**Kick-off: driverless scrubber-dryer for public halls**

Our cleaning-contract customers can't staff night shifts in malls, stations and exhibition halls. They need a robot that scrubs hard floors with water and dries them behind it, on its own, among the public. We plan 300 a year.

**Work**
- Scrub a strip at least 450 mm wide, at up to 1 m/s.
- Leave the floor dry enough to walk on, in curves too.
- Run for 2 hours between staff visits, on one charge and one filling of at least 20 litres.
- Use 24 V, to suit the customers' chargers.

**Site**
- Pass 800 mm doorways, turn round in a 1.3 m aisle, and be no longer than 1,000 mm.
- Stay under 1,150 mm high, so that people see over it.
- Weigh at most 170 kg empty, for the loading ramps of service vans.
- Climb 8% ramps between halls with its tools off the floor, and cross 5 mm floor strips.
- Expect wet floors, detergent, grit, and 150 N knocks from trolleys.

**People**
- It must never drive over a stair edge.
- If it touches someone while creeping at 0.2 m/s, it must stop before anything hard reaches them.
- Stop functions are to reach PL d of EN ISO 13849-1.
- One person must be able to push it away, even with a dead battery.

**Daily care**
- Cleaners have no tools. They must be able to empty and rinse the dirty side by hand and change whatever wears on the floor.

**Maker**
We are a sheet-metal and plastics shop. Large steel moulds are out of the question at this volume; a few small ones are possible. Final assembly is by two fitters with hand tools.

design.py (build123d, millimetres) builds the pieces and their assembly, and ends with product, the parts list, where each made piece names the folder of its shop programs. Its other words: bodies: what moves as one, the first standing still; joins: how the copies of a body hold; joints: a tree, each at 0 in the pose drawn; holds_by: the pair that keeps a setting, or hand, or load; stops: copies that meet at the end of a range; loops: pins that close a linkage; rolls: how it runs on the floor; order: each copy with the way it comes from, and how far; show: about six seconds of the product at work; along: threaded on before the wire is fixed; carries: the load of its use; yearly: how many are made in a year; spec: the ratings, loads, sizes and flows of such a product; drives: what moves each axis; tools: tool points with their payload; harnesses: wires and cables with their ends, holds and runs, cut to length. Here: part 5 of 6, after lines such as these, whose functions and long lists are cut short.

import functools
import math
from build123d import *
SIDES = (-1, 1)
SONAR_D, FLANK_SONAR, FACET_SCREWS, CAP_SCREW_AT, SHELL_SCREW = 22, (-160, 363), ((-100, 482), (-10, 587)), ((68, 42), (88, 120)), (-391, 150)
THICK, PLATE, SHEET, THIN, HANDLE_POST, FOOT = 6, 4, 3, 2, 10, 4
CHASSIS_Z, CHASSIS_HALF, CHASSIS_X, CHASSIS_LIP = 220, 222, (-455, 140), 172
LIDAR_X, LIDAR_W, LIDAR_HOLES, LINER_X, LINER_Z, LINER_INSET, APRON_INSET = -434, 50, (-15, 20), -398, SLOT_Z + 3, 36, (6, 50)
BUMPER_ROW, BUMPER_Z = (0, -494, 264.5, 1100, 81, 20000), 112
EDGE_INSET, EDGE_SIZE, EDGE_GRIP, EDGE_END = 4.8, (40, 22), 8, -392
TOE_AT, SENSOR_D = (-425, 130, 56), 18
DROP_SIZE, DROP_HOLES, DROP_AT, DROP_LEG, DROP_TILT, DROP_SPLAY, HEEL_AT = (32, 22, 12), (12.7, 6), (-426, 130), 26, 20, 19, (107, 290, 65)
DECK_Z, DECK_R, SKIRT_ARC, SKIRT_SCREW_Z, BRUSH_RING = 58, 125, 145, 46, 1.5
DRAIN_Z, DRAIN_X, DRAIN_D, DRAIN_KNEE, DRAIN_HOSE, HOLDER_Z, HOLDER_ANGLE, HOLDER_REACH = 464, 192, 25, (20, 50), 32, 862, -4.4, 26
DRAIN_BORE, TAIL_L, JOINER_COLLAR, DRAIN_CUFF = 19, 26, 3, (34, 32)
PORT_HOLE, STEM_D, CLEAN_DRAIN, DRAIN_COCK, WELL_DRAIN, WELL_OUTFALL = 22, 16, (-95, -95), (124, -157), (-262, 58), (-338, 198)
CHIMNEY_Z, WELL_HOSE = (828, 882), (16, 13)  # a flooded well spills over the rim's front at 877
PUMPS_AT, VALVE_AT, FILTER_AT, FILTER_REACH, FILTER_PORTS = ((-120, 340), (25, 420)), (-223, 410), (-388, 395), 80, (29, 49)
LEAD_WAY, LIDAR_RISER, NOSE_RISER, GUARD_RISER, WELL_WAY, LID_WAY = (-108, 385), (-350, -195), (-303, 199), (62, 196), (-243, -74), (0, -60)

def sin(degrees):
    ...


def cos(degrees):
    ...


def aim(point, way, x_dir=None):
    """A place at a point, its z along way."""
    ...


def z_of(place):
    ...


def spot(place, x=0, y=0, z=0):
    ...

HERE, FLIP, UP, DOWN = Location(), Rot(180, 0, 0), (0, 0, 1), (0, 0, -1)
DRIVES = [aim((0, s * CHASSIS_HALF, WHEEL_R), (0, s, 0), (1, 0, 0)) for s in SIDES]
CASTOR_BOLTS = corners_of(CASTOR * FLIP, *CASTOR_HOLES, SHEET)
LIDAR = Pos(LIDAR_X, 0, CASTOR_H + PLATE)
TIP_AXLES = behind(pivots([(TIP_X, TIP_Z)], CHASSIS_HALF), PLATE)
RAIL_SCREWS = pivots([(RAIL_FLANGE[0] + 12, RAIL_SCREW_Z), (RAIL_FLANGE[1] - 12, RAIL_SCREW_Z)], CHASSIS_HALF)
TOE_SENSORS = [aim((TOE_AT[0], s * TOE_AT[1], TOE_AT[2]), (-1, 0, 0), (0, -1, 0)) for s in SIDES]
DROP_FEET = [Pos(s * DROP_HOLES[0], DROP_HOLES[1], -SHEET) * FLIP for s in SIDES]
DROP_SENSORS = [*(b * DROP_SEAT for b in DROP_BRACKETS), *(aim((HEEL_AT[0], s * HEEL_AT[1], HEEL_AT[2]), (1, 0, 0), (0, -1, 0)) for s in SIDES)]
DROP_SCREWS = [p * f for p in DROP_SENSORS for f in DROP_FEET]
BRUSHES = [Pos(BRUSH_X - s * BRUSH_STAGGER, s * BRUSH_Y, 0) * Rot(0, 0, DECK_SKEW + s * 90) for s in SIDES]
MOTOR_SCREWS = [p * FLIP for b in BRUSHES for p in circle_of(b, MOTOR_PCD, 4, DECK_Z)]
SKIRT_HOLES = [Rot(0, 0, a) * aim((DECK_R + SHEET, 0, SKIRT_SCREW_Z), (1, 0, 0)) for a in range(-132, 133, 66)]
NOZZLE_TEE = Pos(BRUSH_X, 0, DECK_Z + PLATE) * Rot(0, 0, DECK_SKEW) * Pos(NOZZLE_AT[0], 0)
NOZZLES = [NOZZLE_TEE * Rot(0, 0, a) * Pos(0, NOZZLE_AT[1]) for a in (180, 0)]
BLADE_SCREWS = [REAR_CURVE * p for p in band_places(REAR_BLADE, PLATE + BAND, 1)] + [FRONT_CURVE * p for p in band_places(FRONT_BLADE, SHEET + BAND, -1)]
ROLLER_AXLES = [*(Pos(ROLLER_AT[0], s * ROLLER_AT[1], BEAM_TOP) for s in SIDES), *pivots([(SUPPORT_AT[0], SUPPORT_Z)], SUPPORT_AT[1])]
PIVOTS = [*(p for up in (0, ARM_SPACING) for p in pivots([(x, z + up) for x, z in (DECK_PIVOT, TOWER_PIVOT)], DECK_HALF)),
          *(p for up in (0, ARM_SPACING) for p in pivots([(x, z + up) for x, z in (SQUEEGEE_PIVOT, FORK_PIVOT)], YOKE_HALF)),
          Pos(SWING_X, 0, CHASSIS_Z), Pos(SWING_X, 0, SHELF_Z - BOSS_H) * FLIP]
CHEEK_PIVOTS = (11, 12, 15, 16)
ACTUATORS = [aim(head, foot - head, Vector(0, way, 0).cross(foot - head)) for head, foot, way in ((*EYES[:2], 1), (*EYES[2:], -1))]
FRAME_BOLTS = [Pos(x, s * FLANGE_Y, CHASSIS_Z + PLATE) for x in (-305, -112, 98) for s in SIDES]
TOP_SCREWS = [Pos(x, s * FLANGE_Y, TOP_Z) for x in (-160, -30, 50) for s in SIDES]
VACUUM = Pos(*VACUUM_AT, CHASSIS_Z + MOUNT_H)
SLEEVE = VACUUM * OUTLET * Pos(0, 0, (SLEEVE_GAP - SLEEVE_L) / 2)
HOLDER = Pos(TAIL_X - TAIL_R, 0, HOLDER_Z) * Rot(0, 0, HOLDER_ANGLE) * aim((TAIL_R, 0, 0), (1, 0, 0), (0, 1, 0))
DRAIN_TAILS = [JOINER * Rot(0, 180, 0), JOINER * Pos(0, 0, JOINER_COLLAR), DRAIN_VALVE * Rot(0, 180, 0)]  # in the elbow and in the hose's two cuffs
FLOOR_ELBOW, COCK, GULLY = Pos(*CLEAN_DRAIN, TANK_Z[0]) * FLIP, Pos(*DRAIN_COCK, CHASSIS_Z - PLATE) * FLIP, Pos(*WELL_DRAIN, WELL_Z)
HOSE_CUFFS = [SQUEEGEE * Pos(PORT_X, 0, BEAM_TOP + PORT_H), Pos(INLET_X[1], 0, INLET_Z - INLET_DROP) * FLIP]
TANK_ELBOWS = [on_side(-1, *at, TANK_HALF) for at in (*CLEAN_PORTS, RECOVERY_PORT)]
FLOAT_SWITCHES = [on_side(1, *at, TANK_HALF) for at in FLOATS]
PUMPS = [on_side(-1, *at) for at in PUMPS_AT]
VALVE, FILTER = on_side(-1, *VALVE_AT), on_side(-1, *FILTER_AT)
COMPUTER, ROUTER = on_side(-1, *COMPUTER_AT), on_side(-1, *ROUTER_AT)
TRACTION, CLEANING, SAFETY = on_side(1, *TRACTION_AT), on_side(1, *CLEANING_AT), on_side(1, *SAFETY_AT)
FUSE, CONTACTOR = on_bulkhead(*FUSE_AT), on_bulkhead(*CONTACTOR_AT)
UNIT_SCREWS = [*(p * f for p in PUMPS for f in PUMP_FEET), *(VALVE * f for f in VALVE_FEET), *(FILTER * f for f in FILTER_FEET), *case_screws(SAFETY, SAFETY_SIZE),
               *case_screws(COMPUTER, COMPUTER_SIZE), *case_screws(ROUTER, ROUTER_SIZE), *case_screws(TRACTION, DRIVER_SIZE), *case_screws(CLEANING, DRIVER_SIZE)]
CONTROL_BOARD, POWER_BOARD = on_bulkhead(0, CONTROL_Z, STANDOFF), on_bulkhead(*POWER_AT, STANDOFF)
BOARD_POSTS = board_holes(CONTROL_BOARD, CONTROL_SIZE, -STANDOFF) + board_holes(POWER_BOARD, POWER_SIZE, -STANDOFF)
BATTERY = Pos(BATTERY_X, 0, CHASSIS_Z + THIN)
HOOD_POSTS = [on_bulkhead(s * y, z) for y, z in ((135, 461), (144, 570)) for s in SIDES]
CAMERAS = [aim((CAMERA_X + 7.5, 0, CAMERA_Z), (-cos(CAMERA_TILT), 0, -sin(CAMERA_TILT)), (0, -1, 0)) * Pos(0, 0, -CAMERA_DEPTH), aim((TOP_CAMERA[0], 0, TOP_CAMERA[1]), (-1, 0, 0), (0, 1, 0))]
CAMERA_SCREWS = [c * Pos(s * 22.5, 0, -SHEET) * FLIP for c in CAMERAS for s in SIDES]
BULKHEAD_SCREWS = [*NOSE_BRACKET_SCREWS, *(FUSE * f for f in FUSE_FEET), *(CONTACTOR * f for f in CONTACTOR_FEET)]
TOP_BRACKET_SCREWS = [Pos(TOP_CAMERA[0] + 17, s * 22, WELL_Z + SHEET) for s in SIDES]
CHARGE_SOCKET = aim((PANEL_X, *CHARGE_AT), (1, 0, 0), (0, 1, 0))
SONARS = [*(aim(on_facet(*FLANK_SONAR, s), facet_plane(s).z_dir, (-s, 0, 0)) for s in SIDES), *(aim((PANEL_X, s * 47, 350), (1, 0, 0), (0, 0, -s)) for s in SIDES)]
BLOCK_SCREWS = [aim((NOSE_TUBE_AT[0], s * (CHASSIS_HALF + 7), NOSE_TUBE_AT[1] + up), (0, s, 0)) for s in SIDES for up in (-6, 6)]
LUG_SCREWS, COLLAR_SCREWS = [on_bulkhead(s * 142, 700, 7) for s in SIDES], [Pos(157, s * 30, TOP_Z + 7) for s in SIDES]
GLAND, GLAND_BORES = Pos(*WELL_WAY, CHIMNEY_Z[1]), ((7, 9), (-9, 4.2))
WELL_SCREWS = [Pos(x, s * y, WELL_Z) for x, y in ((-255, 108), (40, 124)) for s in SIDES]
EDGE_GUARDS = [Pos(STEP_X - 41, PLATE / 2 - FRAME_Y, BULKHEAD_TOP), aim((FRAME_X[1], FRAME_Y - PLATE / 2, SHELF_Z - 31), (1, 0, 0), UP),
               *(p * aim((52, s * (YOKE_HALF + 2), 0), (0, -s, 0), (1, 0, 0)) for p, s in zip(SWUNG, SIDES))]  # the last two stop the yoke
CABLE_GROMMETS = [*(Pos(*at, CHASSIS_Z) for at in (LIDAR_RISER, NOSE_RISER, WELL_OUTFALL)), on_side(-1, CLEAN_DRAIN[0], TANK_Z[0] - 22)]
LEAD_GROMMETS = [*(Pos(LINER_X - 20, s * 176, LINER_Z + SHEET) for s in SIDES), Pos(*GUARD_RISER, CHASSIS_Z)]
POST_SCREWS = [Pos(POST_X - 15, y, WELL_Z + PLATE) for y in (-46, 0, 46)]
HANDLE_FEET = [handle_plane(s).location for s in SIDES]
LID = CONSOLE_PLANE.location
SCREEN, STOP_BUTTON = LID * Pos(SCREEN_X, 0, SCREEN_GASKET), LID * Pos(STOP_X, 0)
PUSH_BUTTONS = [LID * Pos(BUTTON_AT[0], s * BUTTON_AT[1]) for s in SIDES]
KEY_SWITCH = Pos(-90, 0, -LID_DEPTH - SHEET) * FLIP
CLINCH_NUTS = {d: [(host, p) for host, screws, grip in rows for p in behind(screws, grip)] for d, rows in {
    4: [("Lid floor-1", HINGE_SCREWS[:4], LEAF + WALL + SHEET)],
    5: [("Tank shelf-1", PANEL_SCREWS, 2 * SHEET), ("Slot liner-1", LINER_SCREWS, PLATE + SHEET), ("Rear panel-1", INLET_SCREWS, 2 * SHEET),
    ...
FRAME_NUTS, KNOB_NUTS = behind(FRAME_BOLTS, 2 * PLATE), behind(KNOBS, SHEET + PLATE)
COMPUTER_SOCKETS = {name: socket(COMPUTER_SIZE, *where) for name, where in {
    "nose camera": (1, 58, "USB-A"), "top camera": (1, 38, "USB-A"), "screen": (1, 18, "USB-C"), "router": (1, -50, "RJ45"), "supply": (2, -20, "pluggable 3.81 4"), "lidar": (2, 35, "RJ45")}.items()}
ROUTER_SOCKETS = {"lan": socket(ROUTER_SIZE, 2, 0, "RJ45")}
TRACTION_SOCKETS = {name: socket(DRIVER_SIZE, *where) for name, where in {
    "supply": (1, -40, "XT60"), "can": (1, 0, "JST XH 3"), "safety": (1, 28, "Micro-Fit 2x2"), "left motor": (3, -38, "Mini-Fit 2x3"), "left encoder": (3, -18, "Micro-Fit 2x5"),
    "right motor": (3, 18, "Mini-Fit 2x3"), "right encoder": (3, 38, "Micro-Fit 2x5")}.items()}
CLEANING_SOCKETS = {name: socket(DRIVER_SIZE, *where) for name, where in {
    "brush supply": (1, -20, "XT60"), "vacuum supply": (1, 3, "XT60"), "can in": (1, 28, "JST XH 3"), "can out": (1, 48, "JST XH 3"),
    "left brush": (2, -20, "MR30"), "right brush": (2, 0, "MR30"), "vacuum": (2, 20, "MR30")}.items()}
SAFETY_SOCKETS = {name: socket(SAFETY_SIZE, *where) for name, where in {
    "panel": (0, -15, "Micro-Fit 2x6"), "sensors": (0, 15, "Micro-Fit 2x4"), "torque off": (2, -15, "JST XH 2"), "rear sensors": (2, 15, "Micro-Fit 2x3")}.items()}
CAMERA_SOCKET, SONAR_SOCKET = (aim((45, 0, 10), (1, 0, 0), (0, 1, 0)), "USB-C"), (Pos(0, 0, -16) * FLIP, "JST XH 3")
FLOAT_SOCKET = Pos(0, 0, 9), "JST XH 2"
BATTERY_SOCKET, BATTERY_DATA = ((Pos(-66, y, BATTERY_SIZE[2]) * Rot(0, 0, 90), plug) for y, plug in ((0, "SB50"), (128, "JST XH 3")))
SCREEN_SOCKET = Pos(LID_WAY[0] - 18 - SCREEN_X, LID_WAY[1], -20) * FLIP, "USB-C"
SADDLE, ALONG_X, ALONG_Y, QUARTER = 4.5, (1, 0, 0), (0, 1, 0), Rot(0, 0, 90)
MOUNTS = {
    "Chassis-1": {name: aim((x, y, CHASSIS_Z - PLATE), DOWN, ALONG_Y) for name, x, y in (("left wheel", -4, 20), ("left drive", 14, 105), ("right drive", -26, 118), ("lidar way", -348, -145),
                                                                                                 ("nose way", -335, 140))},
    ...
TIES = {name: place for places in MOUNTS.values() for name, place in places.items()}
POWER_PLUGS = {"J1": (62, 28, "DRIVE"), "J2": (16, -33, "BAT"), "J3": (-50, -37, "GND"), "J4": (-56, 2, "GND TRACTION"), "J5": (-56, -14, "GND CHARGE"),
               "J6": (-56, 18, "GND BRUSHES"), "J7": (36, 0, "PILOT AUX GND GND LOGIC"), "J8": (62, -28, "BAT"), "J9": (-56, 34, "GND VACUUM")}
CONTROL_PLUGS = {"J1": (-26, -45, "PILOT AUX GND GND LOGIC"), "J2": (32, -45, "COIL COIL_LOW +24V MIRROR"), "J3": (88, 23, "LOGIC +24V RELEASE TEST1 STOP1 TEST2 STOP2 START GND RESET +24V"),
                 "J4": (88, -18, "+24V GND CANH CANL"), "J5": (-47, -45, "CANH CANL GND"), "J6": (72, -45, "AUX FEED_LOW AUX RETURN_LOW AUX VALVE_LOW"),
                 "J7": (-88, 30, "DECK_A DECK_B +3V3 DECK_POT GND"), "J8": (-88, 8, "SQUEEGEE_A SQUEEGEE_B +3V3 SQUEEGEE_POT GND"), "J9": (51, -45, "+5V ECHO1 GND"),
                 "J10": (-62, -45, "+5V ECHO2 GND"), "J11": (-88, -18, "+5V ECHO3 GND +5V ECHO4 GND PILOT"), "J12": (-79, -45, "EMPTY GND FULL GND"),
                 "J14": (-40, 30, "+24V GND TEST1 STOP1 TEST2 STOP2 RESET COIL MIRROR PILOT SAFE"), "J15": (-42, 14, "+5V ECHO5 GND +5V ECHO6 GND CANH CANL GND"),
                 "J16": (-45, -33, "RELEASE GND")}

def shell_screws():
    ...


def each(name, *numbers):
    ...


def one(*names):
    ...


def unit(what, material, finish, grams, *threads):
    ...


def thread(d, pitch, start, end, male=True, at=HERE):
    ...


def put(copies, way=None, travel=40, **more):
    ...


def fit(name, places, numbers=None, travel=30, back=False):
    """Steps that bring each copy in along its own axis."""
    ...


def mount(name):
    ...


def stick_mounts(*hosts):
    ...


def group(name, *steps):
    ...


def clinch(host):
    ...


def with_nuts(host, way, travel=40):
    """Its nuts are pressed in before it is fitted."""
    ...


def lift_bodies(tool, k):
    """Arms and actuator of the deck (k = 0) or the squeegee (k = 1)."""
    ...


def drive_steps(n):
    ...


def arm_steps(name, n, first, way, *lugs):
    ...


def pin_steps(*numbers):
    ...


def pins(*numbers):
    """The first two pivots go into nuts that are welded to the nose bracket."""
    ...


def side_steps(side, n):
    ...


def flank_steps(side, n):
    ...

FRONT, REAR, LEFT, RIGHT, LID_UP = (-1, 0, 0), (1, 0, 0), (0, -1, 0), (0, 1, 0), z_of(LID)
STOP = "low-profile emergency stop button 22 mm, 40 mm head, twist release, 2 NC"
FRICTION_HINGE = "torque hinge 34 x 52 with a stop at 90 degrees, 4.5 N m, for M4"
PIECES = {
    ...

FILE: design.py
    "Pump": unit("diaphragm pump 24 V 20 W, 1.5 l/min, 3 bar, with bypass and suppressor", "steel", "black plastic", 560),
    "Water valve": unit("solenoid water valve 2/2, 24 V 5 W, closed at rest, push-in 8", "acetal", "grey plastic", 140),
    "Water filter": unit("bowl filter with a self-closing head, washable 100 micron sleeve over a pleated 20 micron cartridge, push-in 8", "PP", "blue plastic", 420),
    "Battery": unit("LiFePO4 battery 24 V 60 Ah with BMS protection, thermistor, CAN and SB50 socket", "ABS", "#2c3f66 plastic", 17000),
    "Main fuse": unit("bolt-down fuse 80 A 58 V in its holder", "pa6", "black plastic", 90),
    "Contactor": unit("sealed contactor 100 A with a mirror contact, coil 24 V 6 W", "pa6", "black plastic", 330),
    "Computer": unit("fanless navigation computer 24 V 35 W with CAN, power over Ethernet and inertial unit", "aluminium", "dark grey paint", 1400),
    "Router": unit("Wi-Fi and 4G router, powered over Ethernet, 4 W", "ABS", "grey plastic", 180),
    "Traction driver": unit("dual brushless servo driver 24 V 2 x 20 A with Hall and encoder inputs, two-channel safe torque off, brake outputs, a brake release input and CAN", "aluminium", "aluminium", 850),
    "Cleaning driver": unit("triple sensorless brushless driver 24 V 3 x 15 A with two supply inputs and CAN", "aluminium", "aluminium", 850),
    "Safety relay": unit("safety relay 24 V 3 W, PL d, for a two-channel stop, an 8k2 edge and four sensors, with monitored reset and feedback", "ABS", "#d9a514 plastic", 220),
    "Safety edge": unit("clip-on hollow safety contact edge 22 x 40, 28 of overtravel, with 8k2 end resistor, EN ISO 13856-2", "rubber EPDM", "black rubber", 300),
    "Drop sensor": unit("miniature laser time-of-flight sensor 32 x 22 x 12, class 1, 1 m, taught window, 24 V, PNP, IP67", "PBT", "black plastic", 16,
                        *(thread(3, 0.5, -SHEET, -SHEET - DROP_SIZE[2], False, p) for p in DROP_FEET)),
    "Toe sensor": unit("ultrasonic distance sensor M18, wide beam, 5 V, analogue output", "PBT", "black plastic", 16, thread(SENSOR_D, 1, 0, -24)),
    "Sensor nut": unit("panel nut M18 x 1", "pa6", "black plastic", 1.2, thread(SENSOR_D, 1, 0, 4, False)),
    "Lidar": unit("2D lidar scanner 270 degrees 20 m, 24 V 4 W, powered over Ethernet", "PC", "black plastic", 130, *(thread(3, 0.5, 0, 7, False, Pos(LIDAR_HOLES[0], s * LIDAR_HOLES[1])) for s in SIDES)),
    "Depth camera": unit("stereo depth camera 90 x 25 x 25, USB 3", "aluminium", "black paint", 72, *(thread(3, 0.5, 0, 5, False, Pos(s * 22.5, 0)) for s in SIDES)),
    "Ultrasonic sensor": unit("ultrasonic distance sensor M22, 5 V, analogue output", "PBT", "#a9acae plastic", 14, thread(SONAR_D, 1.5, 0, -16)),
    "Charge socket": unit("sealed charging socket M22 with a sprung flap, 2 shrouded female poles 30 A and a pilot contact", "pa6", "black plastic", 28, thread(22, 1.5, 0, -14)),
    "Touch screen": unit("touch screen 10.1 inch with cover glass, USB-C, 6 W", "glass", "#3a3d48 plastic", 620),
    "Emergency stop body": unit(STOP, "pa6", "#d9a514 plastic", 22, thread(22, 1.5, 0, -16)),
    "Emergency stop head": unit(STOP, "pa6", "red plastic", 14),
    "Key switch": unit("key switch 22 mm, 3 positions (run, off, push), 2 NO, 6 A", "zinc", "chrome", 60, thread(22, 1.5, 0, -16)),
    "Push button": unit("sealed piezo push button 19 mm, momentary", "stainless steel", "stainless steel", 22, thread(19, 1, 0, -14)),
    **{name: unit("panel nut M22 x 1.5", "pa6", "black plastic", 2, thread(22, 1.5, 0, 5, False)) for name in ("Panel nut", "Switch nut")},
    **{name: unit(FRICTION_HINGE, "zinc", "black paint", 32) for name in ("Fixed leaf", "Moving leaf")},
    "Button nut": unit("panel nut M19 x 1", "brass", "brass", 5, thread(19, 1, 0, 3, False)),
}

BODIES = {
    "frame": ["Chassis-1"],
    **{f"{side} wheel": [*(f"{name}-{n}" for name in ("Axle", "Axle circlip", "Drive output", "Wheel hub", "Tyre", "Wheel washer", "Wheel screw")),
                         *each("Axle key", 2 * n - 1, 2 * n), *each("Bearing inner ring", 2 * n - 1, 2 * n)] for n, side in ((1, "left"), (2, "right"))},
    "left brake lever": ["Brake lever-1"], "right brake lever": ["Brake lever-2"],
    "castor fork": ["Castor fork-1"], "castor wheel": ["Castor wheel-1"], **{f"tip wheel {n}": [f"Tip wheel-{n}"] for n in (1, 2)},
    "deck": [*one("Deck plate", "Deck tower", "Nozzle branch"), *each("Nozzle elbow"), *each("Deck rim"), *each("Splash skirt"), *each("Brush motor"), *each("Skirt screw", *range(1, 11)),
             *each("Motor screw", *range(1, 9)), *pins(3, 4, 7, 8)],
    **{f"{side} brush": [*(f"{name}-{n}" for name in ("Brush shaft", "Brush key", "Brush hub", "Hub washer", "Hub screw", "Brush back", "Brush ring", "Bristles")),
                         *(c for name in ("Dog screw", "Brush magnet") for c in each(name, 3 * n - 2, 3 * n - 1, 3 * n))]
       for n, side in ((1, "left"), (2, "right"))},
    **lift_bodies("deck", 0), **lift_bodies("squeegee", 1),
    "yoke": ["Yoke-1", *each("Yoke ear"), "Clevis-2", "Clevis pin-3", "Pin clip-3", *each("Pivot bush", 17, 18), *pins(9, 10, 13, 14)],
    "squeegee": [*each("Carrier cheek"), *one("Carrier", "Carrier tube", "Squeegee beam", "Suction port", "Hose cuff", "Rear web", "Rear blade", "Rear band", "Front web", "Front blade", "Front band"),
                 *each("Wheel tab"), *each("Star knob"), *each("Knob sleeve"), *each("Knob spring"), *each("Knob nut"),
                 *each("Blade screw", *range(1, 13)), *each("Roller screw", 1, 2, 3, 4), *each("Roller nut", 1, 2, 3, 4), *each("Wheel shim"), *each("Cheek shim", 1, 2, 3, 4), *pins(*CHEEK_PIVOTS)],
    **{f"roller {n}": [copy] for n, copy in enumerate(each("End roller") + each("Support wheel"), 1)},
    "lid": [*one("Console", "Lid floor", "Screen gasket", "Touch screen", "Emergency stop body", "Key switch"), *each("Moving leaf"), *each("Switch nut"), *each("Push button"), *each("Button nut"),
            *(c for name in ("Lid pillar", "Pillar screw", "Hinge screw", "Clinch nut M4") for c in each(name, 1, 2, 3, 4)), *map(mount, MOUNTS["Lid floor-1"])],
    "stop head": ["Emergency stop head-1"],
}

SLEEVES = [one("Muffler", "Exhaust pipe"), one("Exhaust sleeve", "Vacuum motor"), one("Exhaust sleeve", "Exhaust pipe"), one("Drain elbow", "Recovery tank")]  # each under a hose clip
DRAIN_ENDS = [one("Drain elbow", "Drain joiner"), one("Drain cuff", "Drain joiner"), ["Drain cuff-2", "Drain valve-1"]]  # each under a drain clip
JOINS = [
    *([a, b, "weld"] for b, parts in {  # in jigs, before coating: MIG on steel, TIG on stainless, the nuts by their projections
        "Chassis-1": [*one("Cross member", "Nose tube", "Nose bracket"), *each("Heel bracket"), *each("Door strike"), *each("Frame nut", *range(1, 7))], "Deck plate-1": ["Deck tower-1", *each("Deck rim")],
        "Tank shelf-1": one("Left frame side", "Right frame side", "Bulkhead", "Swing boss", "Clevis"), "Yoke-1": ["Clevis-2", *each("Yoke ear")],
        "Deck arm-2": each("Slotted lug"), "Squeegee arm-2": each("Slotted lug", 3, 4),
        "Left frame side-1": one("Bulkhead", "Lower flank tab", "Upper flank tab"), "Right frame side-1": ["Bulkhead-1", "Lower flank tab-2", "Upper flank tab-2"],
        "Carrier-1": [*each("Carrier cheek"), *each("Wheel tab")], "Carrier tube-1": each("Carrier cheek"), "Squeegee beam-1": one("Rear web", "Front web", "Suction port") + each("Knob nut"),
        "Top plate-1": each("Handle post"), "Handle-1": each("Handle plug"), "Inlet pipe-1": ["Inlet flange-1"],
        "Nose bracket-1": ["Nose tube-1", *each("Nose nut")], "Slot liner-1": each("Drop bracket"), "Bumper rail-1": each("Sensor bracket")}.items() for a in parts),
    *([f"Bearing outer ring-{n}", f"Bearing housing-{(n + 1) // 2}", "press"] for n in range(1, 5)),
    *([f"Bearing inner ring-{n}", f"Axle-{(n + 1) // 2}", "press"] for n in range(1, 5)),
    *([f"Shaft seal-{n}", f"Bearing housing-{n}", "press"] for n in (1, 2)),
    *([f"Axle circlip-{n}", f"Axle-{n}", "snap"] for n in (1, 2)),
    *([f"Tyre-{n}", f"Wheel hub-{n}", "overmould"] for n in (1, 2)),
    *([f"Pivot bush-{n}", eye, "press"] for n, eye in enumerate([arm for arm in each("Deck arm") + each("Squeegee arm") for _ in range(4)] + each("Yoke ear"), 1)),
    *([f"Clinch nut M{d}-{n}", host, "press"] for d, nuts in CLINCH_NUTS.items() for n, (host, _) in enumerate(nuts, 1)),
    # Rubber and foam are pushed in or stretched on by hand, and come off again
    *([f"Tank bush-{n}", seat, "press"] for n, stem, tank in zip(range(1, 7), each("Tank elbow", 1, 2, 3) + each("Float switch") + one("Floor elbow"), "Clean Clean Recovery Clean Recovery Clean".split())
      for seat in (stem, f"{tank} tank-1")),
    *([f"Cable grommet-{n}", sheet, "press"] for n, sheet in enumerate(one("Chassis", "Chassis", "Chassis", "Left frame side"), 1)),
    *([f"Lead grommet-{n}", sheet, "press"] for n, sheet in enumerate(one("Slot liner", "Slot liner", "Chassis"), 1)),
    ["Chimney grommet-1", "Top plate-1", "press"], ["Chimney grommet-1", "Well chimney-1", "press"], ["Well grommet-1", "Well chimney-1", "press"],
    ["Gully-1", "Top plate-1", "press"], ["Exhaust grommet-1", "Chassis-1", "press"],
    *([f"Pipe grommet-{n}", seat, "press"] for n, seat in ((1, "Vacuum motor-1"), (2, "Recovery tank-1"), (3, "Recovery tank-1"), (2, "Standpipe-1"), (4, "Inlet riser-1"), (4, "Inlet pipe-1"))),
    *([f"{tank} neck grommet-1", seat, "press"] for tank in ("Clean", "Recovery") for seat in one(f"{tank} tank", "Top plate")),
    ["Hose cuff-1", "Suction port-1", "press"], ["Hose cuff-2", "Inlet pipe-1", "press"], ["Float valve-1", "Standpipe-1", "press"],
    *([sleeve, spigot, "press"] for sleeve, spigot in SLEEVES), *([f"Hose clip-{n}", sleeve, "clamp"] for n, (sleeve, _) in enumerate(SLEEVES, 1)),
    *([cuff, tail, "press"] for cuff, tail in DRAIN_ENDS), *([f"Drain clip-{n}", cuff, "clamp"] for n, (cuff, _) in enumerate(DRAIN_ENDS, 1)),
    ["Filler seal-1", "Filler cap-1", "press"], ["Filler seal-1", "Clean tank-1", "press"], ["Drain valve-1", "Valve clip-1", "clamp"], ["Safety edge-1", "Bumper rail-1", "clamp"],
    ["Cover gasket-1", "Debris basket-1", "press"], ["Cover gasket-1", "Recovery tank-1", "rests"], ["Cover gasket-2", "Tank cover-1", "press"], ["Cover gasket-2", "Debris basket-1", "rests"],
    *([f"Edge guard-{n}", sheet, "clamp"] for n, sheet in enumerate(one("Left frame side", "Right frame side", "Chassis", "Chassis"), 1)),
    *([f"{side} {part}-1", f"{shell.format(side)}-1", "glue"] for side in ("Left", "Right")  # methacrylate
      for part, shell in (("cover bracket", "{} wheel cover"), ("cover bracket", "{} wheel cap"), ("cover lug", "{} wheel cover"),
                          ("shell lug", "Front shell"), ("door post", "Front door"), ("door foot", "Front door"))),
    *([mount(name), host, "glue"] for host, places in MOUNTS.items() for name in places),
    *([c, "Top rim-1", "glue"] for c in each("Lid buffer")), *([c, "Slot liner-1", "glue"] for c in each("Slot apron")),
    ["Collar lug-1", "Rear collar-1", "glue"], ["Rubber pad-1", "Battery strap-1", "glue"], *([c, "Top plate-1", "glue"] for c in each("Tank pad", 1, 2, 3, 4)),
    ["Touch screen-1", "Screen gasket-1", "glue"], ["Screen gasket-1", "Console-1", "glue"], *([c, "Console-1", "glue"] for c in each("Lid pillar", 1, 2, 3, 4)),
    *([f"Door magnet-{n}", holder, "glue"] for n, holder in enumerate(one("Left door post", "Right door post", "Left door foot", "Right door foot"), 1)),
    *([f"Brush magnet-{n}", f"{part}-{(n + 2) // 3}", how] for n in range(1, 7) for part, how in (("Brush hub", "glue"), ("Brush ring", "magnet"))),
    *([f"Door magnet-{n}", steel, "magnet"] for n, steel in enumerate(("Bulkhead-1", "Bulkhead-1", *each("Door strike")), 1)),
]

ORDER = [
    put("Chassis-1"), *clinch("Chassis-1"), *fit("Frame nut", FRAME_NUTS), put(one("Cross member", "Nose tube"), DOWN, 200), put(each("Door strike"), UP),
    put("Heel bracket-1", LEFT), put("Heel bracket-2", RIGHT),
    group("nose bracket", put("Nose bracket-1"), *fit("Nose nut", PIVOTS[:2], back=True)), put("@nose bracket", DOWN, 180),
    *stick_mounts("Chassis", "Cross member", "Nose bracket", "Heel bracket"), *fit("Cable grommet", CABLE_GROMMETS[:3]), put(["Exhaust grommet-1", "Lead grommet-3"], UP), put("Drain cock-1", DOWN),
    *fit("Edge guard", EDGE_GUARDS, (3, 4), 12), *fit("Drop sensor", DROP_SENSORS, (3, 4)), *fit("Drop screw", DROP_SCREWS, range(5, 9)),
    *fit("Tip wheel", TIP_AXLES), *fit("Tip screw", TIP_AXLES, travel=40), *fit("Tip nut", TIP_AXLES, back=True),
    put(one("Castor plate", "Castor fork", "Castor wheel"), DOWN), *fit("Castor bolt", CASTOR_BOLTS), *fit("Castor nut", CASTOR_BOLTS, travel=20, back=True),
    *arm_steps("Deck arm", 2, 5, DOWN, 1, 2), *fit("Pivot screw", PIVOTS, (5, 6)),
    *(put(nut, path=[[0, -14 * s, 0], [50, 0, -25], [0, 0, -200]]) for nut, s in zip(each("Pivot nut", 3, 4), SIDES)),
    *arm_steps("Deck arm", 1, 1, DOWN), *fit("Pivot screw", PIVOTS, (1, 2)),
    group("deck", put("Deck plate-1"), put("Deck tower-1", UP), put(each("Deck rim"), DOWN), put(each("Splash skirt"), DOWN, 60),
          *fit("Skirt screw", [b * p for b in BRUSHES for p in SKIRT_HOLES], travel=10), put(["Nozzle branch-1", *each("Nozzle elbow")], UP)),
    put("@deck", DOWN, 200), *pin_steps(3, 4, 7, 8),
    *(put([f"Brush motor-{n}", f"Brush shaft-{n}"], UP, 220) for n in (1, 2)), *fit("Motor screw", MOTOR_SCREWS),
    *(put(key, Plane(brush).x_dir, 10) for key, brush in zip(each("Brush key"), BRUSHES)),
    *(group(f"hub {n}", put(f"Brush hub-{n}"), *(put(each(name, 3 * n - 2, 3 * n - 1, 3 * n), DOWN) for name in ("Dog screw", "Brush magnet"))) for n in (1, 2)),
    put("@hub 1", DOWN), put("@hub 2", DOWN), put(each("Hub washer"), DOWN), put(each("Hub screw"), DOWN),
    group("slot liner", put("Slot liner-1"), *clinch("Slot liner-1"), put(each("Drop bracket"), FRONT), put(each("Lead grommet"), UP, 15),
          *(put(sensor, Plane(p).y_dir, 60) for sensor, p in zip(each("Drop sensor"), DROP_SENSORS)), *fit("Drop screw", DROP_SCREWS[:4]), put(each("Slot apron"), DOWN)),
    put("@slot liner", FRONT, 120), put(each("Liner screw"), UP), put("Lidar-1", FRONT, 80), put(each("Lidar screw"), DOWN),
    group("bumper", put("Bumper rail-1"), *clinch("Bumper rail-1"), put(each("Sensor bracket"), DOWN), *stick_mounts("Bumper rail"),
          *fit("Toe sensor", TOE_SENSORS, travel=35), *fit("Sensor nut", TOE_SENSORS, back=True), put("Safety edge-1", FRONT)),
    put("@bumper", path=[[0, 0, -40], [-220, 0, 0]]), *fit("Rail screw", RAIL_SCREWS),
    *drive_steps(1), *drive_steps(2),
    group("yoke", put("Yoke-1"), put("Clevis-2", REAR), put(each("Yoke ear"), FRONT), *fit("Pivot bush", PIVOTS, (17, 18), back=True)),
    put("@yoke", UP, 150), *pin_steps(17),
    group("vacuum motor", put("Vacuum motor-1"), *(put(c, z_of(SLEEVE), 50) for c in ("Exhaust sleeve-1", *each("Hose clip", 2, 3), "Exhaust pipe-1")), put("Pipe grommet-1", UP)),
    put(each("Rubber mount", 1, 2, 3), UP), put("@vacuum motor", UP, 260), put(each("Mount screw", 1, 2, 3), UP),
    group("muffler", put("Muffler-1"), put("Hose clip-1", UP)), put("@muffler", DOWN),
    *arm_steps("Squeegee arm", 2, 13, REAR, 3, 4), *pin_steps(13, 14), *arm_steps("Squeegee arm", 1, 9, REAR), *pin_steps(9, 10),
    group("carrier", put("Carrier-1"), put(each("Carrier cheek"), UP, 80), put("Carrier tube-1", FRONT, 60), put(each("Wheel tab"), DOWN), *fit("Wheel shim", ROLLER_AXLES[2:]),
          *fit("Support wheel", ROLLER_AXLES[2:]), *fit("Roller screw", ROLLER_AXLES, (3, 4)), *fit("Roller nut", ROLLER_AXLES, (3, 4), back=True)),
    put("@carrier", REAR, 80), put(each("Cheek shim", 1, 2, 3, 4), REAR, 25), *pin_steps(*CHEEK_PIVOTS),
    put(one("Actuator body", "Actuator rod"), UP, 100), put(["Actuator body-2", "Actuator rod-2"], Plane(ACTUATORS[1]).x_dir, 160),
    put("Clevis pin-2", path=[[0, -40, 0], [0, 0, 250]]), put(each("Clevis pin", 3, 4), LEFT, 62), put(each("Pin clip", 2, 3, 4), REAR, 10),
    group("upper frame", put("Tank shelf-1"), *clinch("Tank shelf-1"), put(["Swing boss-1", "Clevis-1"], DOWN), put("Bulkhead-1", UP),
          *(step for n, side, way in ((1, "Left", LEFT), (2, "Right", RIGHT)) for sheet in (f"{side} frame side-1", f"Lower flank tab-{n}", f"Upper flank tab-{n}") for step in with_nuts(sheet, way)),
          *stick_mounts("Bulkhead", "Left frame side", "Right frame side", "Tank shelf"), *fit("Edge guard", EDGE_GUARDS, (1, 2)), put("Cable grommet-4", LEFT)),
    put("@upper frame", UP, 250), *fit("Frame bolt", FRAME_BOLTS), put("Clevis pin-1", LEFT, 34), put("Pin clip-1", REAR, 10),
    put([*each("Pump"), *one("Water valve", "Water filter", "Computer", "Router")], LEFT), put(one("Traction driver", "Cleaning driver", "Safety relay"), RIGHT),
    put(one("Main fuse", "Contactor"), FRONT), *fit("Unit screw", UNIT_SCREWS, travel=70), *fit("Standoff", BOARD_POSTS), *fit("Hood post", HOOD_POSTS),
    put(one("Control board", "Power board"), FRONT), *fit("Board screw", BOARD_POSTS),
    *(group(f"camera {n}", put(bracket), *fit("Depth camera", CAMERAS, [n]), *fit("Camera screw", CAMERA_SCREWS, (2 * n - 1, 2 * n)))
      for n, bracket in enumerate(one("Nose camera bracket", "Top camera bracket"), 1)),
    put("@camera 1", FRONT), *fit("Bulkhead screw", BULKHEAD_SCREWS, travel=70),
    group("recovery tank", put("Recovery tank-1"), put("Pipe grommet-2", DOWN), put("Pipe grommet-3", REAR), put("Standpipe-1", DOWN, 400), put("Float valve-1", UP, 120)),
    group("clean tank", put("Clean tank-1"), put("Tank bush-6", DOWN), put("Floor elbow-1", DOWN)), put("@recovery tank", UP, 480), put("@clean tank", UP, 450),
    *fit("Tank bush", TANK_ELBOWS + FLOAT_SWITCHES), *fit("Tank elbow", TANK_ELBOWS, travel=90), *fit("Float switch", FLOAT_SWITCHES, travel=90),
    group("top plate", put("Top plate-1"), put(each("Handle post"), UP), put(each("Tank pad", 1, 2, 3, 4), DOWN)), put("@top plate", UP), *fit("Top screw", TOP_SCREWS),
    put("Left shell block-1", LEFT), put("Right shell block-1", RIGHT), *fit("Block screw", BLOCK_SCREWS),
    group("rear panel", put("Rear panel-1"), *clinch("Rear panel-1"), put([*each("Ultrasonic sensor", 3, 4), "Charge socket-1"], REAR), put(each("Panel nut", 3, 4, 5), FRONT)),

    put("@rear panel", REAR, 90), put(each("Panel screw"), REAR),
    group("drain elbow", put("Drain elbow-1"), put("Hose clip-4", FRONT), *(put(c, UP) for c in (*one("Drain clip", "Drain joiner", "Drain cuff"), "Drain clip-2"))), put("@drain elbow", REAR),
    group("inlet", put("Inlet pipe-1"), put("Inlet flange-1", FRONT, 120)), put("@inlet", REAR, 120), put(each("Inlet screw"), REAR),
    group("riser", put("Inlet riser-1"), put("Pipe grommet-4", REAR)), put("@riser", path=[[-80, 0, 0], [0, 0, 150]]),
    group("collar", put("Rear collar-1"), put("Collar lug-1", FRONT)), put("@collar", REAR, 250), put(each("Collar screw"), UP),
    group("drain valve", put("Drain valve-1"), put("Drain cuff-2", DOWN), put("Drain clip-3", DOWN)), *(put(c, z_of(HOLDER)) for c in (*one("Valve clip", "Clip screw"), "@drain valve")),
    group("handle", put("Handle-1"), *fit("Handle plug", HANDLE_FEET, back=True)), put("@handle", z_of(HANDLE_FEET[0]), 150), *fit("Handle bolt", HANDLE_FEET, back=True),
    put("Top rim-1", UP, 220), *stick_mounts("Top rim"), put(each("Lid buffer"), UP), put("@camera 2", UP, 80), *fit("Well screw", WELL_SCREWS), put("Hinge post-1", UP, 200),
    *fit("Post screw", POST_SCREWS + TOP_BRACKET_SCREWS), put("Gully-1", path=[[0, 0, -14], [0, 150, 0]]),
    put(one("Clean neck grommet", "Recovery neck grommet", "Chimney grommet"), UP), put("Well chimney-1", UP), put("Well grommet-1", UP),
    group("filler cap", put("Filler cap-1"), put("Filler seal-1", DOWN)), put("@filler cap", UP),
    group("basket", put("Debris basket-1"), put("Cover gasket-1", DOWN, 170)), put("@basket", UP, 200), group("tank cover", put("Tank cover-1"), put("Cover gasket-2", DOWN)), put("@tank cover", UP),
    group("lid floor", put("Lid floor-1"), *clinch("Lid floor-1"), put("Key switch-1", -LID_UP), put("Switch nut-2", LID_UP), *stick_mounts("Lid floor")),
    group("lid", put("Console-1"), put(each("Lid pillar", 1, 2, 3, 4), -LID_UP), put("Screen gasket-1", LID_UP), put(["Touch screen-1", *each("Push button")], LID_UP),
          put(one("Emergency stop body", "Emergency stop head"), LID_UP, 60),
          put(["Switch nut-1", *each("Button nut")], -LID_UP, 50), put("@lid floor", DOWN, 180), put(each("Pillar screw", 1, 2, 3, 4), -LID_UP),
          *(put([f"Moving leaf-{n}", f"Fixed leaf-{n}"], LID_UP) for n in (1, 2)), put(each("Hinge screw", 1, 2, 3, 4), LID_UP)),
    put("@lid", UP, 220), put(each("Leaf screw", 1, 2, 3, 4), LID_UP),
    # What comes off for service goes on last.
    group("front shell", put("Front shell-1"), put("Left shell lug-1", RIGHT), put("Right shell lug-1", LEFT)),
    put("@front shell", path=[[-100, 0, -32], [-200, 0, -42], [-180, 0, 0]]), *fit("Lug screw", LUG_SCREWS), *fit("Shell screw", shell_screws()),
    *side_steps("Left", 1), *side_steps("Right", 2), *flank_steps("Left", 1), *flank_steps("Right", 2),
    put("Battery tray-1", path=[[0, 0, 10], [-220, 0, 0]]), put("Battery-1", path=[[0, 0, 10], [-220, 0, 0]]),
    group("strap", put("Battery strap-1"), put("Rubber pad-1", DOWN, 230)), put("@strap", path=[[0, 0, 22], [-150, 0, 0]]), put(each("Strap screw"), UP),
    put("Electrics hood-1", FRONT, 200), put(each("Hood screw", 1, 2, 3, 4), FRONT),
    group("door", put("Front door-1"), put(one("Left door post", "Right door post", "Left door foot", "Right door foot"), REAR), put(each("Door magnet", 1, 2, 3, 4), REAR)), put("@door", FRONT, 280),
    *(put([f"Brush back-{n}", f"Brush ring-{n}", f"Bristles-{n}"], DOWN) for n in (1, 2)),
    group("squeegee", put("Squeegee beam-1"), put(one("Rear web", "Front web") + each("Knob nut"), DOWN), put("Suction port-1", UP), put(each("End roller"), UP), put(each("Roller screw"), UP), put(each("Roller nut"), DOWN),
          put("Rear blade-1", REAR), put("Rear band-1", REAR), put("Front blade-1", DOWN, 50), put("Front band-1", DOWN, 50), *fit("Blade screw", BLADE_SCREWS, travel=15)),
    put("@squeegee", REAR, 150), *(put(each(name), UP) for name in ("Knob sleeve", "Knob spring", "Star knob")), *fit("Hose cuff", HOSE_CUFFS, travel=40),
]


# ---------------------------------------------------------------- wiring
def end(copy, by, place):
    return {"on": copy, "by": by, "at": list(place.position), "out": list(z_of(place)), "row": list(Plane(place).x_dir)}


def plug(copy, place, socket):
    return {**end(copy, socket[1], place * socket[0]), "keyed": "label"}


def lead(copy, place, at, out, by="lead"):
    return end(copy, by, place * aim(at, out))


def lug(copy, size, stud, out):
    return {"on": copy, "by": f"ring M{size}", "at": list(stud.position), "out": list(Vector(out).normalized()), "row": list(z_of(stud))}


def power(reference):
    return {"board": "Power board-1", "ref": reference, "keyed": "label"}


def terminal(reference, out):
    top = spot(POWER_BOARD, *POWER_PLUGS[reference][:2], 7)
    return {"board": "Power board-1", "ref": reference, "by": "ring M5", "at": list(top), "out": list(Vector(out).normalized()), "row": list(FRONT)}


def control(*references):
    return {reference: {"board": "Control board-1", "ref": reference, "keyed": "label"} for reference in references}


def computer(name):
    return plug("Computer-1", COMPUTER, COMPUTER_SOCKETS[name])


def traction(name):
    return plug("Traction driver-1", TRACTION, TRACTION_SOCKETS[name])


def cleaning(name):
    return plug("Cleaning driver-1", CLEANING, CLEANING_SOCKETS[name])


def safety(name):
    return plug("Safety relay-1", SAFETY, SAFETY_SOCKETS[name])


def sonar(n):
    return plug(f"Ultrasonic sensor-{n}", SONARS[n - 1], SONAR_SOCKET)


def drop_sensor(n, way):
    return lead(f"Drop sensor-{n}", DROP_SENSORS[n - 1], (way * DROP_SIZE[0] / 2, -2, DROP_SIZE[2] / 2), (way, 0, 0))


def ties(bundle, *names):
    return {name: {"tie": mount(name), "at": list(spot(TIES[name], z=SADDLE + bundle / 2)), "along": list(Plane(TIES[name]).x_dir)} for name in names}


def strands(reference, first, to, size, amps, count=2, to_first=1):
    """Wires from a row of a control board's pins to a row of an end's."""
    nets = CONTROL_PLUGS[reference][2].split()
    return [[nets[first - 1 + k], f"{reference}.{first + k}", f"{to}.{to_first + k}", f"{size} {COLOURS.get(nets[first - 1 + k], SIGNALS[k % len(SIGNALS)])}", amps] for k in range(count)]


def feeds(*rows):
    return [[net, f"{source}.{pin}", f"{load}.{pin}", f"AWG12 silicone {colour}", amps] for source, load, amps in rows
            for pin, (net, colour) in enumerate(zip(POWER_PLUGS[source][2].split(), ("black", "red")), 1)]


def cores(nets, colours, amps, first=1):
    return [[net, str(pin), str(pin), colour, amps] for pin, (net, colour) in enumerate(zip(nets.split(), colours.split(", ")), first)]


def drop_cable(socket, first, n):
    return {"kind": "3x0.14 cable", "d": 3, "from": socket, "to": f"drop {n}",
            "cores": [[f"DROP{n}{net}", str(first + int(pin) - 1), pin, colour, amps] for net, pin, _, colour, amps in cores("+ - _OUT", "brown, blue, black", 0.1)]}


def braided(*way):
    return {"via": list(way), "cover": "braid"}


def twisted(*way):
    return {"via": list(way), "cover": "twisted"}


def single(name, after, a, b, way, bundle=7, **more):
    return {"name": name, "after": after, "ends": {"a": a, "b": b}, "holds": ties(bundle, *(w for w in way if isinstance(w, str))), "runs": [["a", *way, "b"]], **more}


def heavy_lead(name, net, a, b, *way):
    return single(name, "Bulkhead screw-1", a, b, way, 8, wires=[[net, "a.1", "b.1", "16 mm2 silicone red", 45]])


def cable(name, after, kind, a, b, *way, **more):
    return single(name, after, a, b, way, kind[1], cables=[{"kind": kind[0], "d": kind[1], "from": "a", "to": "b", **more}])


def hose(name, a, b, *way):
    return cable(name, "Tank elbow-1", ("PU hose 8x6", 8), lead(*a, "fitting"), lead(*b, "fitting"), *way)


def drain_hose(name, after, size, a, b, *way):
    return cable(name, after, (f"PU hose {size[0]}x{size[1]}", size[0]), a, b, *way)


def elbow_port(n):
    return f"Tank elbow-{n}", TANK_ELBOWS[n - 1], (0, -20, 22), LEFT


def filter_port(k):
    return "Water filter-1", FILTER, (44, 3, FILTER_PORTS[k]), REAR


def deck_port(copy, place, way):
    return copy, place, (20 * way[0], 20 * way[1], 22), way


def gland(k):
    return {"by": "Well grommet-1", "at": list(spot(GLAND, GLAND_BORES[k][0])), "along": list(UP)}


def pump_port(n, way):
    return f"Pump-{n}", PUMPS[n - 1], (-45, 32 * way, 16), (0, way, 0)


def wheel_leads(side, n, lean, holds, *runs):
    """Both leads leave upward, leaning forward by lean. The Hall lines give the driver the rotor's angle as soon as it has power."""
    up = -SIDES[n - 1]
    return {"name": f"{side.capitalize()} drive", "after": "Traction driver-1", "holds": ties(12, *holds), "runs": list(runs),
            "ends": {"motor": lead(f"Drive motor-{n}", DRIVES[n - 1], (-7, 51 * up, -151), (-sin(lean), cos(lean) * up, 0)),
                     "encoder": lead(f"Drive encoder-{n}", DRIVES[n - 1] * Rot(0, 0, lean * up), (0, 27 * up, -196), (0, up, 0)),
                     "power": traction(f"{side} motor"), "feedback": traction(f"{side} encoder")},
            "cables": [{"kind": "5x1.0 screened cable", "d": 7, "from": "motor", "to": "power", "cores": cores("U V W", "brown, black, grey", 8) + cores("BRAKE+ BRAKE-", "red, blue", 0.4, 4)},
                       {"kind": "10x0.14 screened cable", "d": 5.6, "from": "encoder", "to": "feedback",
                        "cores": cores("+5V 0V A+ A- B+ B- HALL_U HALL_V HALL_W LEVER", "red, black, green, yellow, grey, pink, brown, white, blue, violet", 0.1)}]}


COLOURS = {"GND": "black", "+24V": "red", "AUX": "red", "LOGIC": "brown", "PILOT": "violet", "+5V": "orange", "CANH": "yellow", "CANL": "green"}
SIGNALS = ("white", "blue", "violet", "grey", "pink")
USB, ETHERNET = ("USB cable", 4), ("Cat6", 4.5)

# Rails, all from the 24 V battery through its 80 A fuse:
# BAT      always live; 4 A as LOGIC to the key switch. CHARGE, 25 A, lies behind a relay: the socket is dead until the charger's plug bridges its pilot to the minus.
# +24V     key at "run", 2.5 A: computer, control board and safety relay.
# RELEASE  key at "push", 0.8 A: lifts both brakes while all else is off (Right loom).
# DRIVE    behind the contactor, 45 A. TRACTION, 25 A: both wheel motors, their brakes, Hall sensors and encoders (Left and Right drive).
#          BRUSHES and VACUUM, 20 A each (Cleaning motors, Vacuum lead). AUX, 5 A: lifts (Right loom), pumps and valve (Left loom).
# +5V      from the control board, 1 A: four sonars and two toe sensors. +3V3: lift potentiometers, float switches, start button (Lid).
# The safety relay reads both contacts of the stop button, the safety edge, the four drop sensors and the charger's pilot (Safety, Right loom). It drops the
# contactor, whose mirror contact it watches, and both torque-off inputs of the traction driver; only the reset button sets it again.
# The computer feeds cameras and screen by USB, lidar and router by Ethernet, and talks to board, drivers and battery by CAN.
HARNESSES = [
    {"name": "Battery", "after": "Battery strap-1",  # its plug is the service disconnect
     "ends": {"pack": plug("Battery-1", BATTERY, BATTERY_SOCKET), "fuse": lug("Main fuse-1", 6, FUSE * Pos(0, 26, 18), (0, -1, -1)), "minus": terminal("J3", RIGHT)},
     "runs": [["pack", 380, [-422, -40, 505], [-412, -110, 445], [-388, -162, 424], [-360, -164, 470], "fuse"], ["pack", 350, [-422, 40, 505], [-412, 100, 445], [-388, 162, 424], [-356, 162, 460], "minus"]],
     "wires": [["BAT", "pack.1", "fuse.1", "16 mm2 silicone red", 45], ["GND", "pack.2", "minus.1", "16 mm2 silicone black", 45]]},
    heavy_lead("Fused plus", "BAT", lug("Main fuse-1", 6, FUSE * Pos(0, -26, 18), (0, 1, -1)), terminal("J2", DOWN), 105, "fused plus", 93),
    heavy_lead("Contactor in", "BAT", terminal("J8", (0, -1, -2)), lug("Contactor-1", 6, CONTACTOR * Pos(0, -15, 48), DOWN), 100, [-358, -32, 460]),
    heavy_lead("Contactor out", "DRIVE", lug("Contactor-1", 6, CONTACTOR * Pos(0, 15, 48), UP), terminal("J1", UP), 135, [-358, -32, 596]),
    single("Control supply", "Bulkhead screw-1", power("J7"), control("J1")["J1"], [110, [-368, 24, 564]],
           wires=[[net, f"a.{pin}", f"b.{pin}", f"AWG18 {COLOURS[net]}", 0.1 if net == "PILOT" else 3] for pin, net in enumerate(POWER_PLUGS["J7"][2].split(), 1)]),
    {"name": "Coil", "after": "Bulkhead screw-1", "ends": {**control("J2"), "coil": lead("Contactor-1", CONTACTOR * Rot(0, 0, 45), (0, 27, 16), RIGHT)},
     "runs": [["J2", 85, [-345, -30, 592], [-333, -28, 566], "coil"]], "wires": strands("J2", 1, "coil", "AWG22", 0.3, 4)},
    {"name": "Feeds", "after": "Bulkhead screw-1", "holds": {**ties(12, "feed front", "feed middle"), **ties(10, "feed back", "feed rear")},
     "ends": {"J4": power("J4"), "J5": power("J5"), "traction": traction("supply"), "charge": lead("Charge socket-1", CHARGE_SOCKET, (9, 0, -18), REAR, "screw")},
     "runs": [["J4", 140, [-366, 150, 515], "feed front"], ["J5", 140, [-366, 150, 498], "feed front"],
              ["feed front", 150, "feed middle", 140, "traction"], ["feed middle", 148, "feed back", 124, "feed rear", 160, [130, 130, 400], "charge"]],
     "wires": feeds(("J4", "traction", 17), ("J5", "charge", 20))},
    {"name": "Cleaning feeds", "after": "Bulkhead screw-1", "holds": ties(12, "cleaning feed"),
     "ends": {"J6": power("J6"), "J9": power("J9"), "brushes": cleaning("brush supply"), "vacuum": cleaning("vacuum supply")},
     "runs": [["J6", 130, [-366, 150, 534], "cleaning feed"], ["J9", 135, [-366, 150, 551], "cleaning feed"], ["cleaning feed", 105, "brushes"], ["cleaning feed", 120, "vacuum"]],
     "wires": feeds(("J6", "brushes", 15), ("J9", "vacuum", 15))},
    wheel_leads("left", 1, 0, ("left wheel", "left drive"), ["motor", 125, "left wheel", 90, "left drive"], ["encoder", 110, "left wheel"],
                ["left drive", 145, [24, 162, 235], "power"], ["left drive", 145, [8, 162, 235], "feedback"]),
    wheel_leads("right", 2, 20, ("right drive",), ["motor", 86, "right drive"], ["encoder", 140, "right drive"],
                ["right drive", 135, [-30, 165, 240], "power"], ["right drive", 140, [-46, 165, 240], "feedback"]),
    {"name": "Cleaning motors", "after": "Cleaning driver-1", "holds": ties(9, "brushes"),
     "ends": {**{name: cleaning(name) for name in ("left brush", "right brush")},
              **{side: lead(f"Brush motor-{n}", BRUSHES[n - 1], (-15, 0, DECK_Z + PLATE + 150), UP) for n, side in ((1, "left"), (2, "right"))}},
     "runs": [braided("left brush", 105, [-114, 154, 408], "brushes", 355, [-125, -20, 420], [-168, -100, 320], "left"), braided("right brush", 120, [-106, 154, 390], "brushes"),
              braided("brushes", 305, [-150, 55, 390], [-215, 95, 300], "right")],
     "wires": [[f"{side} {phase}", f"{side} brush.{pin}", f"{side}.{pin}", f"AWG16 silicone {colour}", amps] for side in ("left", "right") for phase, pin, _, colour, amps in cores("U V W", "brown, black, grey", 7)]},
    single("Vacuum lead", "Cleaning driver-1", cleaning("vacuum"), lead("Vacuum motor-1", VACUUM, (-44, 0, 50), FRONT), [175, [-112, 154, 360], [-108, 100, 315]],
           wires=[[phase, f"a.{pin}", f"b.{pin}", f"AWG16 silicone {colour}", amps] for phase, pin, _, colour, amps in cores("U V W", "brown, black, grey", 13)]),
    {"name": "Left loom", "after": "Bulkhead screw-1", "holds": ties(7, "left edge", "left front", "left middle"),
     "ends": {**control("J4", "J6", "J9"), "computer": computer("supply"), "sonar": sonar(1), "valve": lead("Water valve-1", VALVE, (0, 13, 34), RIGHT),
              **{name: lead(f"Pump-{n}", PUMPS[n - 1], (40, 21, 23), RIGHT) for n, name in ((1, "feed"), (2, "return"))}},
     "runs": [["J4", 80, [-352, -100, 618], "left edge"], ["J6", 85, [-352, -95, 603], "left edge"], ["J9", 110, [-358, -80, 598], "left edge"], ["left edge", 65, "computer"],
              braided("left edge", 160, [-312, -166, 570], [-300, -161, 515], "left front", 115, "left middle"), ["left front", 95, "valve"],
              ["left middle", 145, "feed"], ["left middle", 275, [-90, -186, 478], [20, -188, 482], "return"], ["left middle", 145, [-130, -190, 430], [-140, -208, 385], "sonar"]],
     "wires": [*strands("J4", 1, "computer", "AWG22", 2.2), *strands("J4", 3, "computer", "AWG24", 0.1, to_first=3), *strands("J9", 1, "sonar", "AWG26", 0.1, 3),
               *strands("J6", 1, "feed", "AWG22", 0.9), *strands("J6", 3, "return", "AWG22", 0.9), *strands("J6", 5, "valve", "AWG22", 0.2)]},
    {"name": "Right loom", "after": "@top plate",
     "holds": {**ties(10, "right edge", "right front", "right middle", "right back", "right rear", "rear"), **ties(4, "actuator way", "deck actuator", "sonar way")},
     "ends": {**control("J5", "J7", "J8", "J10", "J11", "J12", "J16"), "can in": cleaning("can in"), "can out": cleaning("can out"), "can": traction("can"),
              "relay": safety("torque off"), "torque off": traction("safety"), "pilot": lead("Charge socket-1", CHARGE_SOCKET, (0, 0, -22), DOWN),
              **{f"sonar {n}": sonar(n) for n in (2, 3, 4)}, **{name: plug(f"Float switch-{n}", FLOAT_SWITCHES[n - 1], FLOAT_SOCKET) for n, name in ((1, "empty"), (2, "full"))},
              **{name: lead(f"Actuator body-{n}", ACTUATORS[n - 1], (-58, 0, 34), FRONT) for n, name in ((1, "deck"), (2, "squeegee"))}},
     "runs": [twisted("J5", 115, [-360, 80, 598], "right edge"), ["J10", 100, [-356, 90, 601], "right edge"], ["J12", 75, [-350, 100, 604], "right edge"], ["J16", 125, [-364, 80, 610], "right edge"],
              ["J7", 125, [-358, 102, 640], "right edge"], ["J8", 105, [-355, 100, 630], "right edge"], ["J11", 80, [-352, 98, 618], "right edge"],
              ["right middle", 195, [-85, 168, 580], [-78, 170, 655], "relay"], ["right back", 165, [-30, 186, 480], "torque off"], ["rear", 100, [124, 70, 406], "pilot"],
              braided("right edge", 120, [-315, 168, 588], "right front", 140, "right middle", 136, "right back", 134, "right rear", 92, [120, 162, 429], "rear"),
              twisted("right front", 150, [-215, 185, 505], "can in"), twisted("right middle", 170, [-190, 188, 505], "can out"), twisted("right back", 140, [8, 188, 470], "can"),
              ["right front", 140, [-185, 186, 515], "empty"], ["right back", 295, [50, 172, 560], [72, 176, 740], "full"], ["right middle", 225, [-150, 200, 490], [-160, 204, 390], "sonar 2"],
              ["rear", 125, "sonar way", 150, [140, -78, 405], [138, -72, 360], "sonar 3"], ["rear", 135, [132, 72, 410], [138, 76, 362], "sonar 4"],
              braided("rear", 220, [80, 70, 400], [72, 50, 330], "squeegee"), braided("rear", 160, [85, 52, 431], "actuator way", 143, "deck actuator", 85, [-150, 0, 410], "deck")],
     "wires": [*strands("J5", 1, "can in", "AWG24", 0.1, 3), *([net, f"can out.{pin}", f"can.{pin}", f"AWG24 {COLOURS[net]}", 0.1] for pin, net in enumerate(("CANH", "CANL", "GND"), 1)),
               *(wire for reference, lift in (("J7", "deck"), ("J8", "squeegee")) for wire in (*strands(reference, 1, lift, "AWG22 flex", 2), *strands(reference, 3, lift, "AWG26 flex", 0.1, 3, 3))),
               *strands("J10", 1, "sonar 2", "AWG26", 0.1, 3), *strands("J11", 1, "sonar 3", "AWG26", 0.1, 3), *strands("J11", 4, "sonar 4", "AWG26", 0.1, 3),
               *strands("J12", 1, "empty", "AWG26", 0.1), *strands("J12", 3, "full", "AWG26", 0.1), *strands("J11", 7, "pilot", "AWG26", 0.1, 1),
               *([f"STO{pin}", f"relay.{pin}", f"torque off.{pin}", f"AWG22 {SIGNALS[pin]}", 0.1] for pin in (1, 2)), *strands("J16", 1, "torque off", "AWG22", 0.8, to_first=3)]},
    {"name": "Rear guard", "after": "Safety relay-1", "holds": {**ties(6, "guard front", "guard top", "guard middle", "guard riser", "right guard"), **ties(3, "guard way", "left guard", "left heel", "right heel")},
     "ends": {"relay": {**safety("rear sensors"), "fitted_in_place": True}, "drop 3": drop_sensor(3, -1), "drop 4": drop_sensor(4, 1)},
     "runs": [["relay", 120, "guard front", 83, "guard top", 220, [96, 166, 690], "guard middle", 265, [72, 186, 420], "guard riser", 165, [*GUARD_RISER, CHASSIS_Z], "right guard", 172, "guard way", 186, "left guard"],
              *([f"{side} guard", length, [90, s * 205, 125], [122, s * 212, 82], f"{side} heel", 29, f"drop {n}"] for n, side, s, length in ((3, "left", -1, 165), (4, "right", 1, 180)))],
     "cables": [drop_cable("relay", 1, 3), drop_cable("relay", 4, 4)]},
    {"name": "Safety", "after": "Bulkhead screw-1",
     "holds": {**ties(8, "safety edge", "safety riser"), **ties(7, "nose branch", "nose riser", "nose way", "right rail"), **ties(5, "castor way", "left rail")},
     "ends": {**control("J14", "J15"), "panel": safety("panel"), "sensors": safety("sensors"), "pack": {**plug("Battery-1", BATTERY, BATTERY_DATA), "after": "Battery strap-1"},
              "edge": lead("Safety edge-1", HERE, (-446, 150, BUMPER_Z + (PLATE + EDGE_SIZE[1]) / 2), UP),
              "drop 1": drop_sensor(1, 1), "drop 2": drop_sensor(2, -1), **{f"toe {n}": lead(f"Toe sensor-{n}", place, (0, 0, -30), DOWN) for n, place in enumerate(TOE_SENSORS, 1)}},
     "runs": [["J14", 145, [-368, 80, 668], "safety edge"], ["J15", 140, [-368, 80, 650], "safety edge"], ["safety riser", 80, "panel"], ["safety riser", 95, "sensors"],
              braided("safety edge", 110, [-315, 168, 640], [-292, 166, 648], "safety riser", 175, [-300, 184, 540], [-305, 184, 490], "nose branch", 130, "nose riser",
                      200, [*NOSE_RISER, CHASSIS_Z], "nose way", 165, [-350, 112, 175], [-392, 128, 140], "right rail", 135, [-378, 66, 121], "castor way", 135, [-378, -66, 121], "left rail"),
              twisted("nose branch", 185, [-345, 176, 416], [-410, 165, 432], "pack"), ["right rail", 80, "edge"],
              *([f"{side} rail", 155, list(LEAD_GROMMETS[n - 1].position), f"drop {n}"] for n, side in ((1, "left"), (2, "right"))),
              *([f"{side} rail", 105, [-385, s * 122, 100], f"toe {n}"] for n, side, s in ((1, "left", -1), (2, "right", 1)))],
     "wires": [*strands("J14", 1, "panel", "AWG24", 0.4, 11), *strands("J15", 1, "toe 1", "AWG26", 0.1, 3), *strands("J15", 4, "toe 2", "AWG26", 0.1, 3), *strands("J15", 7, "pack", "AWG26", 0.1, 3),
               *([f"EDGE{pin}", f"sensors.{pin}", f"edge.{pin}", f"AWG26 {SIGNALS[pin]}", 0.1] for pin in (1, 2))],
     "cables": [drop_cable("sensors", 3, 1), drop_cable("sensors", 6, 2)]},
    cable("Lidar cable", "Computer-1", ETHERNET, lead("Lidar-1", LIDAR, (0, -LIDAR_W / 2, 23), LEFT), {**computer("lidar"), "exit": list(DOWN), "row": list(LEFT)},
          190, [-425, -75, 155], [-375, -100, 165], "lidar way", 188, [*LIDAR_RISER, CHASSIS_Z], "lidar", 205, [-308, -172, 470], amps=0.2),
    cable("Router cable", "Computer-1", ETHERNET, computer("router"), plug("Router-1", ROUTER, ROUTER_SOCKETS["lan"]), 150, amps=0.2),
    cable("Nose camera cable", "Bulkhead screw-1", USB, plug("Depth camera-1", CAMERAS[0], CAMERA_SOCKET), computer("nose camera"), 90, "nose camera", 165, [-318, -168, 750], [-280, -176, 725], amps=0.7),
    {"name": "Lid", "after": "@top plate", "holds": {**ties(6, "lid edge", "switches"), **ties(10, "lid drop"), **ties(8, "well front", "well", "lid"), "gland": gland(0), "camera gland": gland(1)},
     "ends": {**control("J3"), "video": computer("screen"), "depth": computer("top camera"), "camera": plug("Depth camera-2", CAMERAS[1], CAMERA_SOCKET),
              "screen": plug("Touch screen-1", SCREEN, SCREEN_SOCKET), "key": lead("Key switch-1", LID * KEY_SWITCH, (11, 0, -28), REAR),
              "stop": lead("Emergency stop body-1", STOP_BUTTON, (-7, 0, -38), FRONT),
              **{name: lead(f"Push button-{n}", PUSH_BUTTONS[n - 1], (0, 0, -26), DOWN) for n, name in ((1, "start"), (2, "reset"))}},
     "runs": [["J3", 85, [-352, -105, 655], "lid edge"], ["video", 95, "lid drop"], ["depth", 90, "lid drop"], ["lid drop", 210, [-254, -162, 795], [-252, -120, 808], "camera gland", 240, [-252, -45, 922], [-254, 60, 924], [-254, 88, 902], "camera"],
              braided("lid edge", 185, [-305, -168, 640], [-275, -164, 695], "lid drop", 205, [-243, -164, 795], [-240, -120, 806], "gland", 150, [-214, -78, 916], [-188, -84, 875], "well front", 62, "well",
                      365, [40, -88, 856], [92, -78, 892], [40, -62, 922], "lid"),
              ["lid", 112, "screen"], ["lid", 170, [-95, -55, 918], "key"], ["lid", 145, [-80, -54, 918], [-85, -30, 935], "switches"],
              ["switches", 115, "start"], ["switches", 140, "stop"], ["switches", 130, "reset"]],
     "wires": [*strands("J3", 1, "key", "AWG22 flex", 2.5, 3), *strands("J3", 4, "stop", "AWG22 flex", 0.1, 4), *strands("J3", 8, "start", "AWG26 flex", 0.1), *strands("J3", 10, "reset", "AWG22 flex", 0.1)],
     "cables": [{"kind": USB[0], "d": USB[1], "from": a, "to": b, "amps": amps} for a, b, amps in (("video", "screen", 1.2), ("depth", "camera", 0.7))]},

    hose("Clean water hose", elbow_port(1), ("Water valve-1", VALVE, (-26, 0, 16), FRONT), 60),
    hose("Valve hose", ("Water valve-1", VALVE, (26, 0, 16), REAR), pump_port(1, 1), 60),
    hose("Deck hose", pump_port(1, -1), deck_port("Nozzle branch-1", NOZZLE_TEE, REAR), 375, [-145, -166, 215], [-112, -110, 160], [-78, -20, 105]),
    *(hose(f"{side} nozzle hose", deck_port("Nozzle branch-1", NOZZLE_TEE, way), deck_port(f"Nozzle elbow-{n}", NOZZLES[n - 1], LEFT), 87) for n, side, way in ((1, "Left", LEFT), (2, "Right", RIGHT))),
    hose("Dirty water hose", elbow_port(3), pump_port(2, 1), 48),  # both pumps draw at their upper port
    hose("Filter hose", pump_port(2, -1), filter_port(0), 160, "filter low", 295, [-200, -182, 300], [-280, -185, 385]),
    hose("Return hose", filter_port(1), elbow_port(2), 475, [-280, -208, 430], [-200, -205, 488], [-110, -180, 540], "return riser", 61),
    drain_hose("Clean drain hose", "Tank elbow-1", (12, 9), lead("Floor elbow-1", FLOOR_ELBOW, (0, 20, 22), RIGHT, "fitting"), lead("Drain cock-1", COCK, (0, 0, -20), DOWN, "fitting"),
               290, list(CABLE_GROMMETS[3].position), [-70, -212, 390], [-20, -195, 325], "drain way", 120),
    drain_hose("Well drain hose", "Gully-1", WELL_HOSE, lead("Gully-1", GULLY, (0, 26, -24), RIGHT, "fitting"), {"by": "open", "at": [*WELL_OUTFALL, 150], "out": list(UP)},
               142, "well hose", 610, [-268, 196, 640], [-305, 202, 480], [*WELL_OUTFALL, CHASSIS_Z]),
    # The drain hose pulls out to three times the length at which it is stowed; its valve hangs above the tank's top.
    cable("Drain hose", "@drain valve", ("black concertina hose", DRAIN_HOSE),
          *({**lead(tail, DRAIN_TAILS[n], (0, 0, DRAIN_CUFF[1]), UP, "fitting"), "drawn": f"Drain cuff-{n}"} for n, tail in enumerate(one("Drain joiner", "Drain valve"), 1)), 273, [204, -42, 700]),
    cable("Suction hose", "Hose cuff-2", ("black spiral suction hose", 44),
          *({**lead(spigot, HOSE_CUFFS[n], (0, 0, 8), UP, "fitting"), "drawn": f"Hose cuff-{n + 1}"} for n, spigot in enumerate(one("Suction port", "Inlet pipe"))), 545, [300, 110, 380]),
]
product = {
    "name": "Autonomous floor scrubber-dryer robot",
    "yearly": 300,
    "pieces": PIECES, "bodies": BODIES, "joins": JOINS, "order": ORDER, "harnesses": HARNESSES,
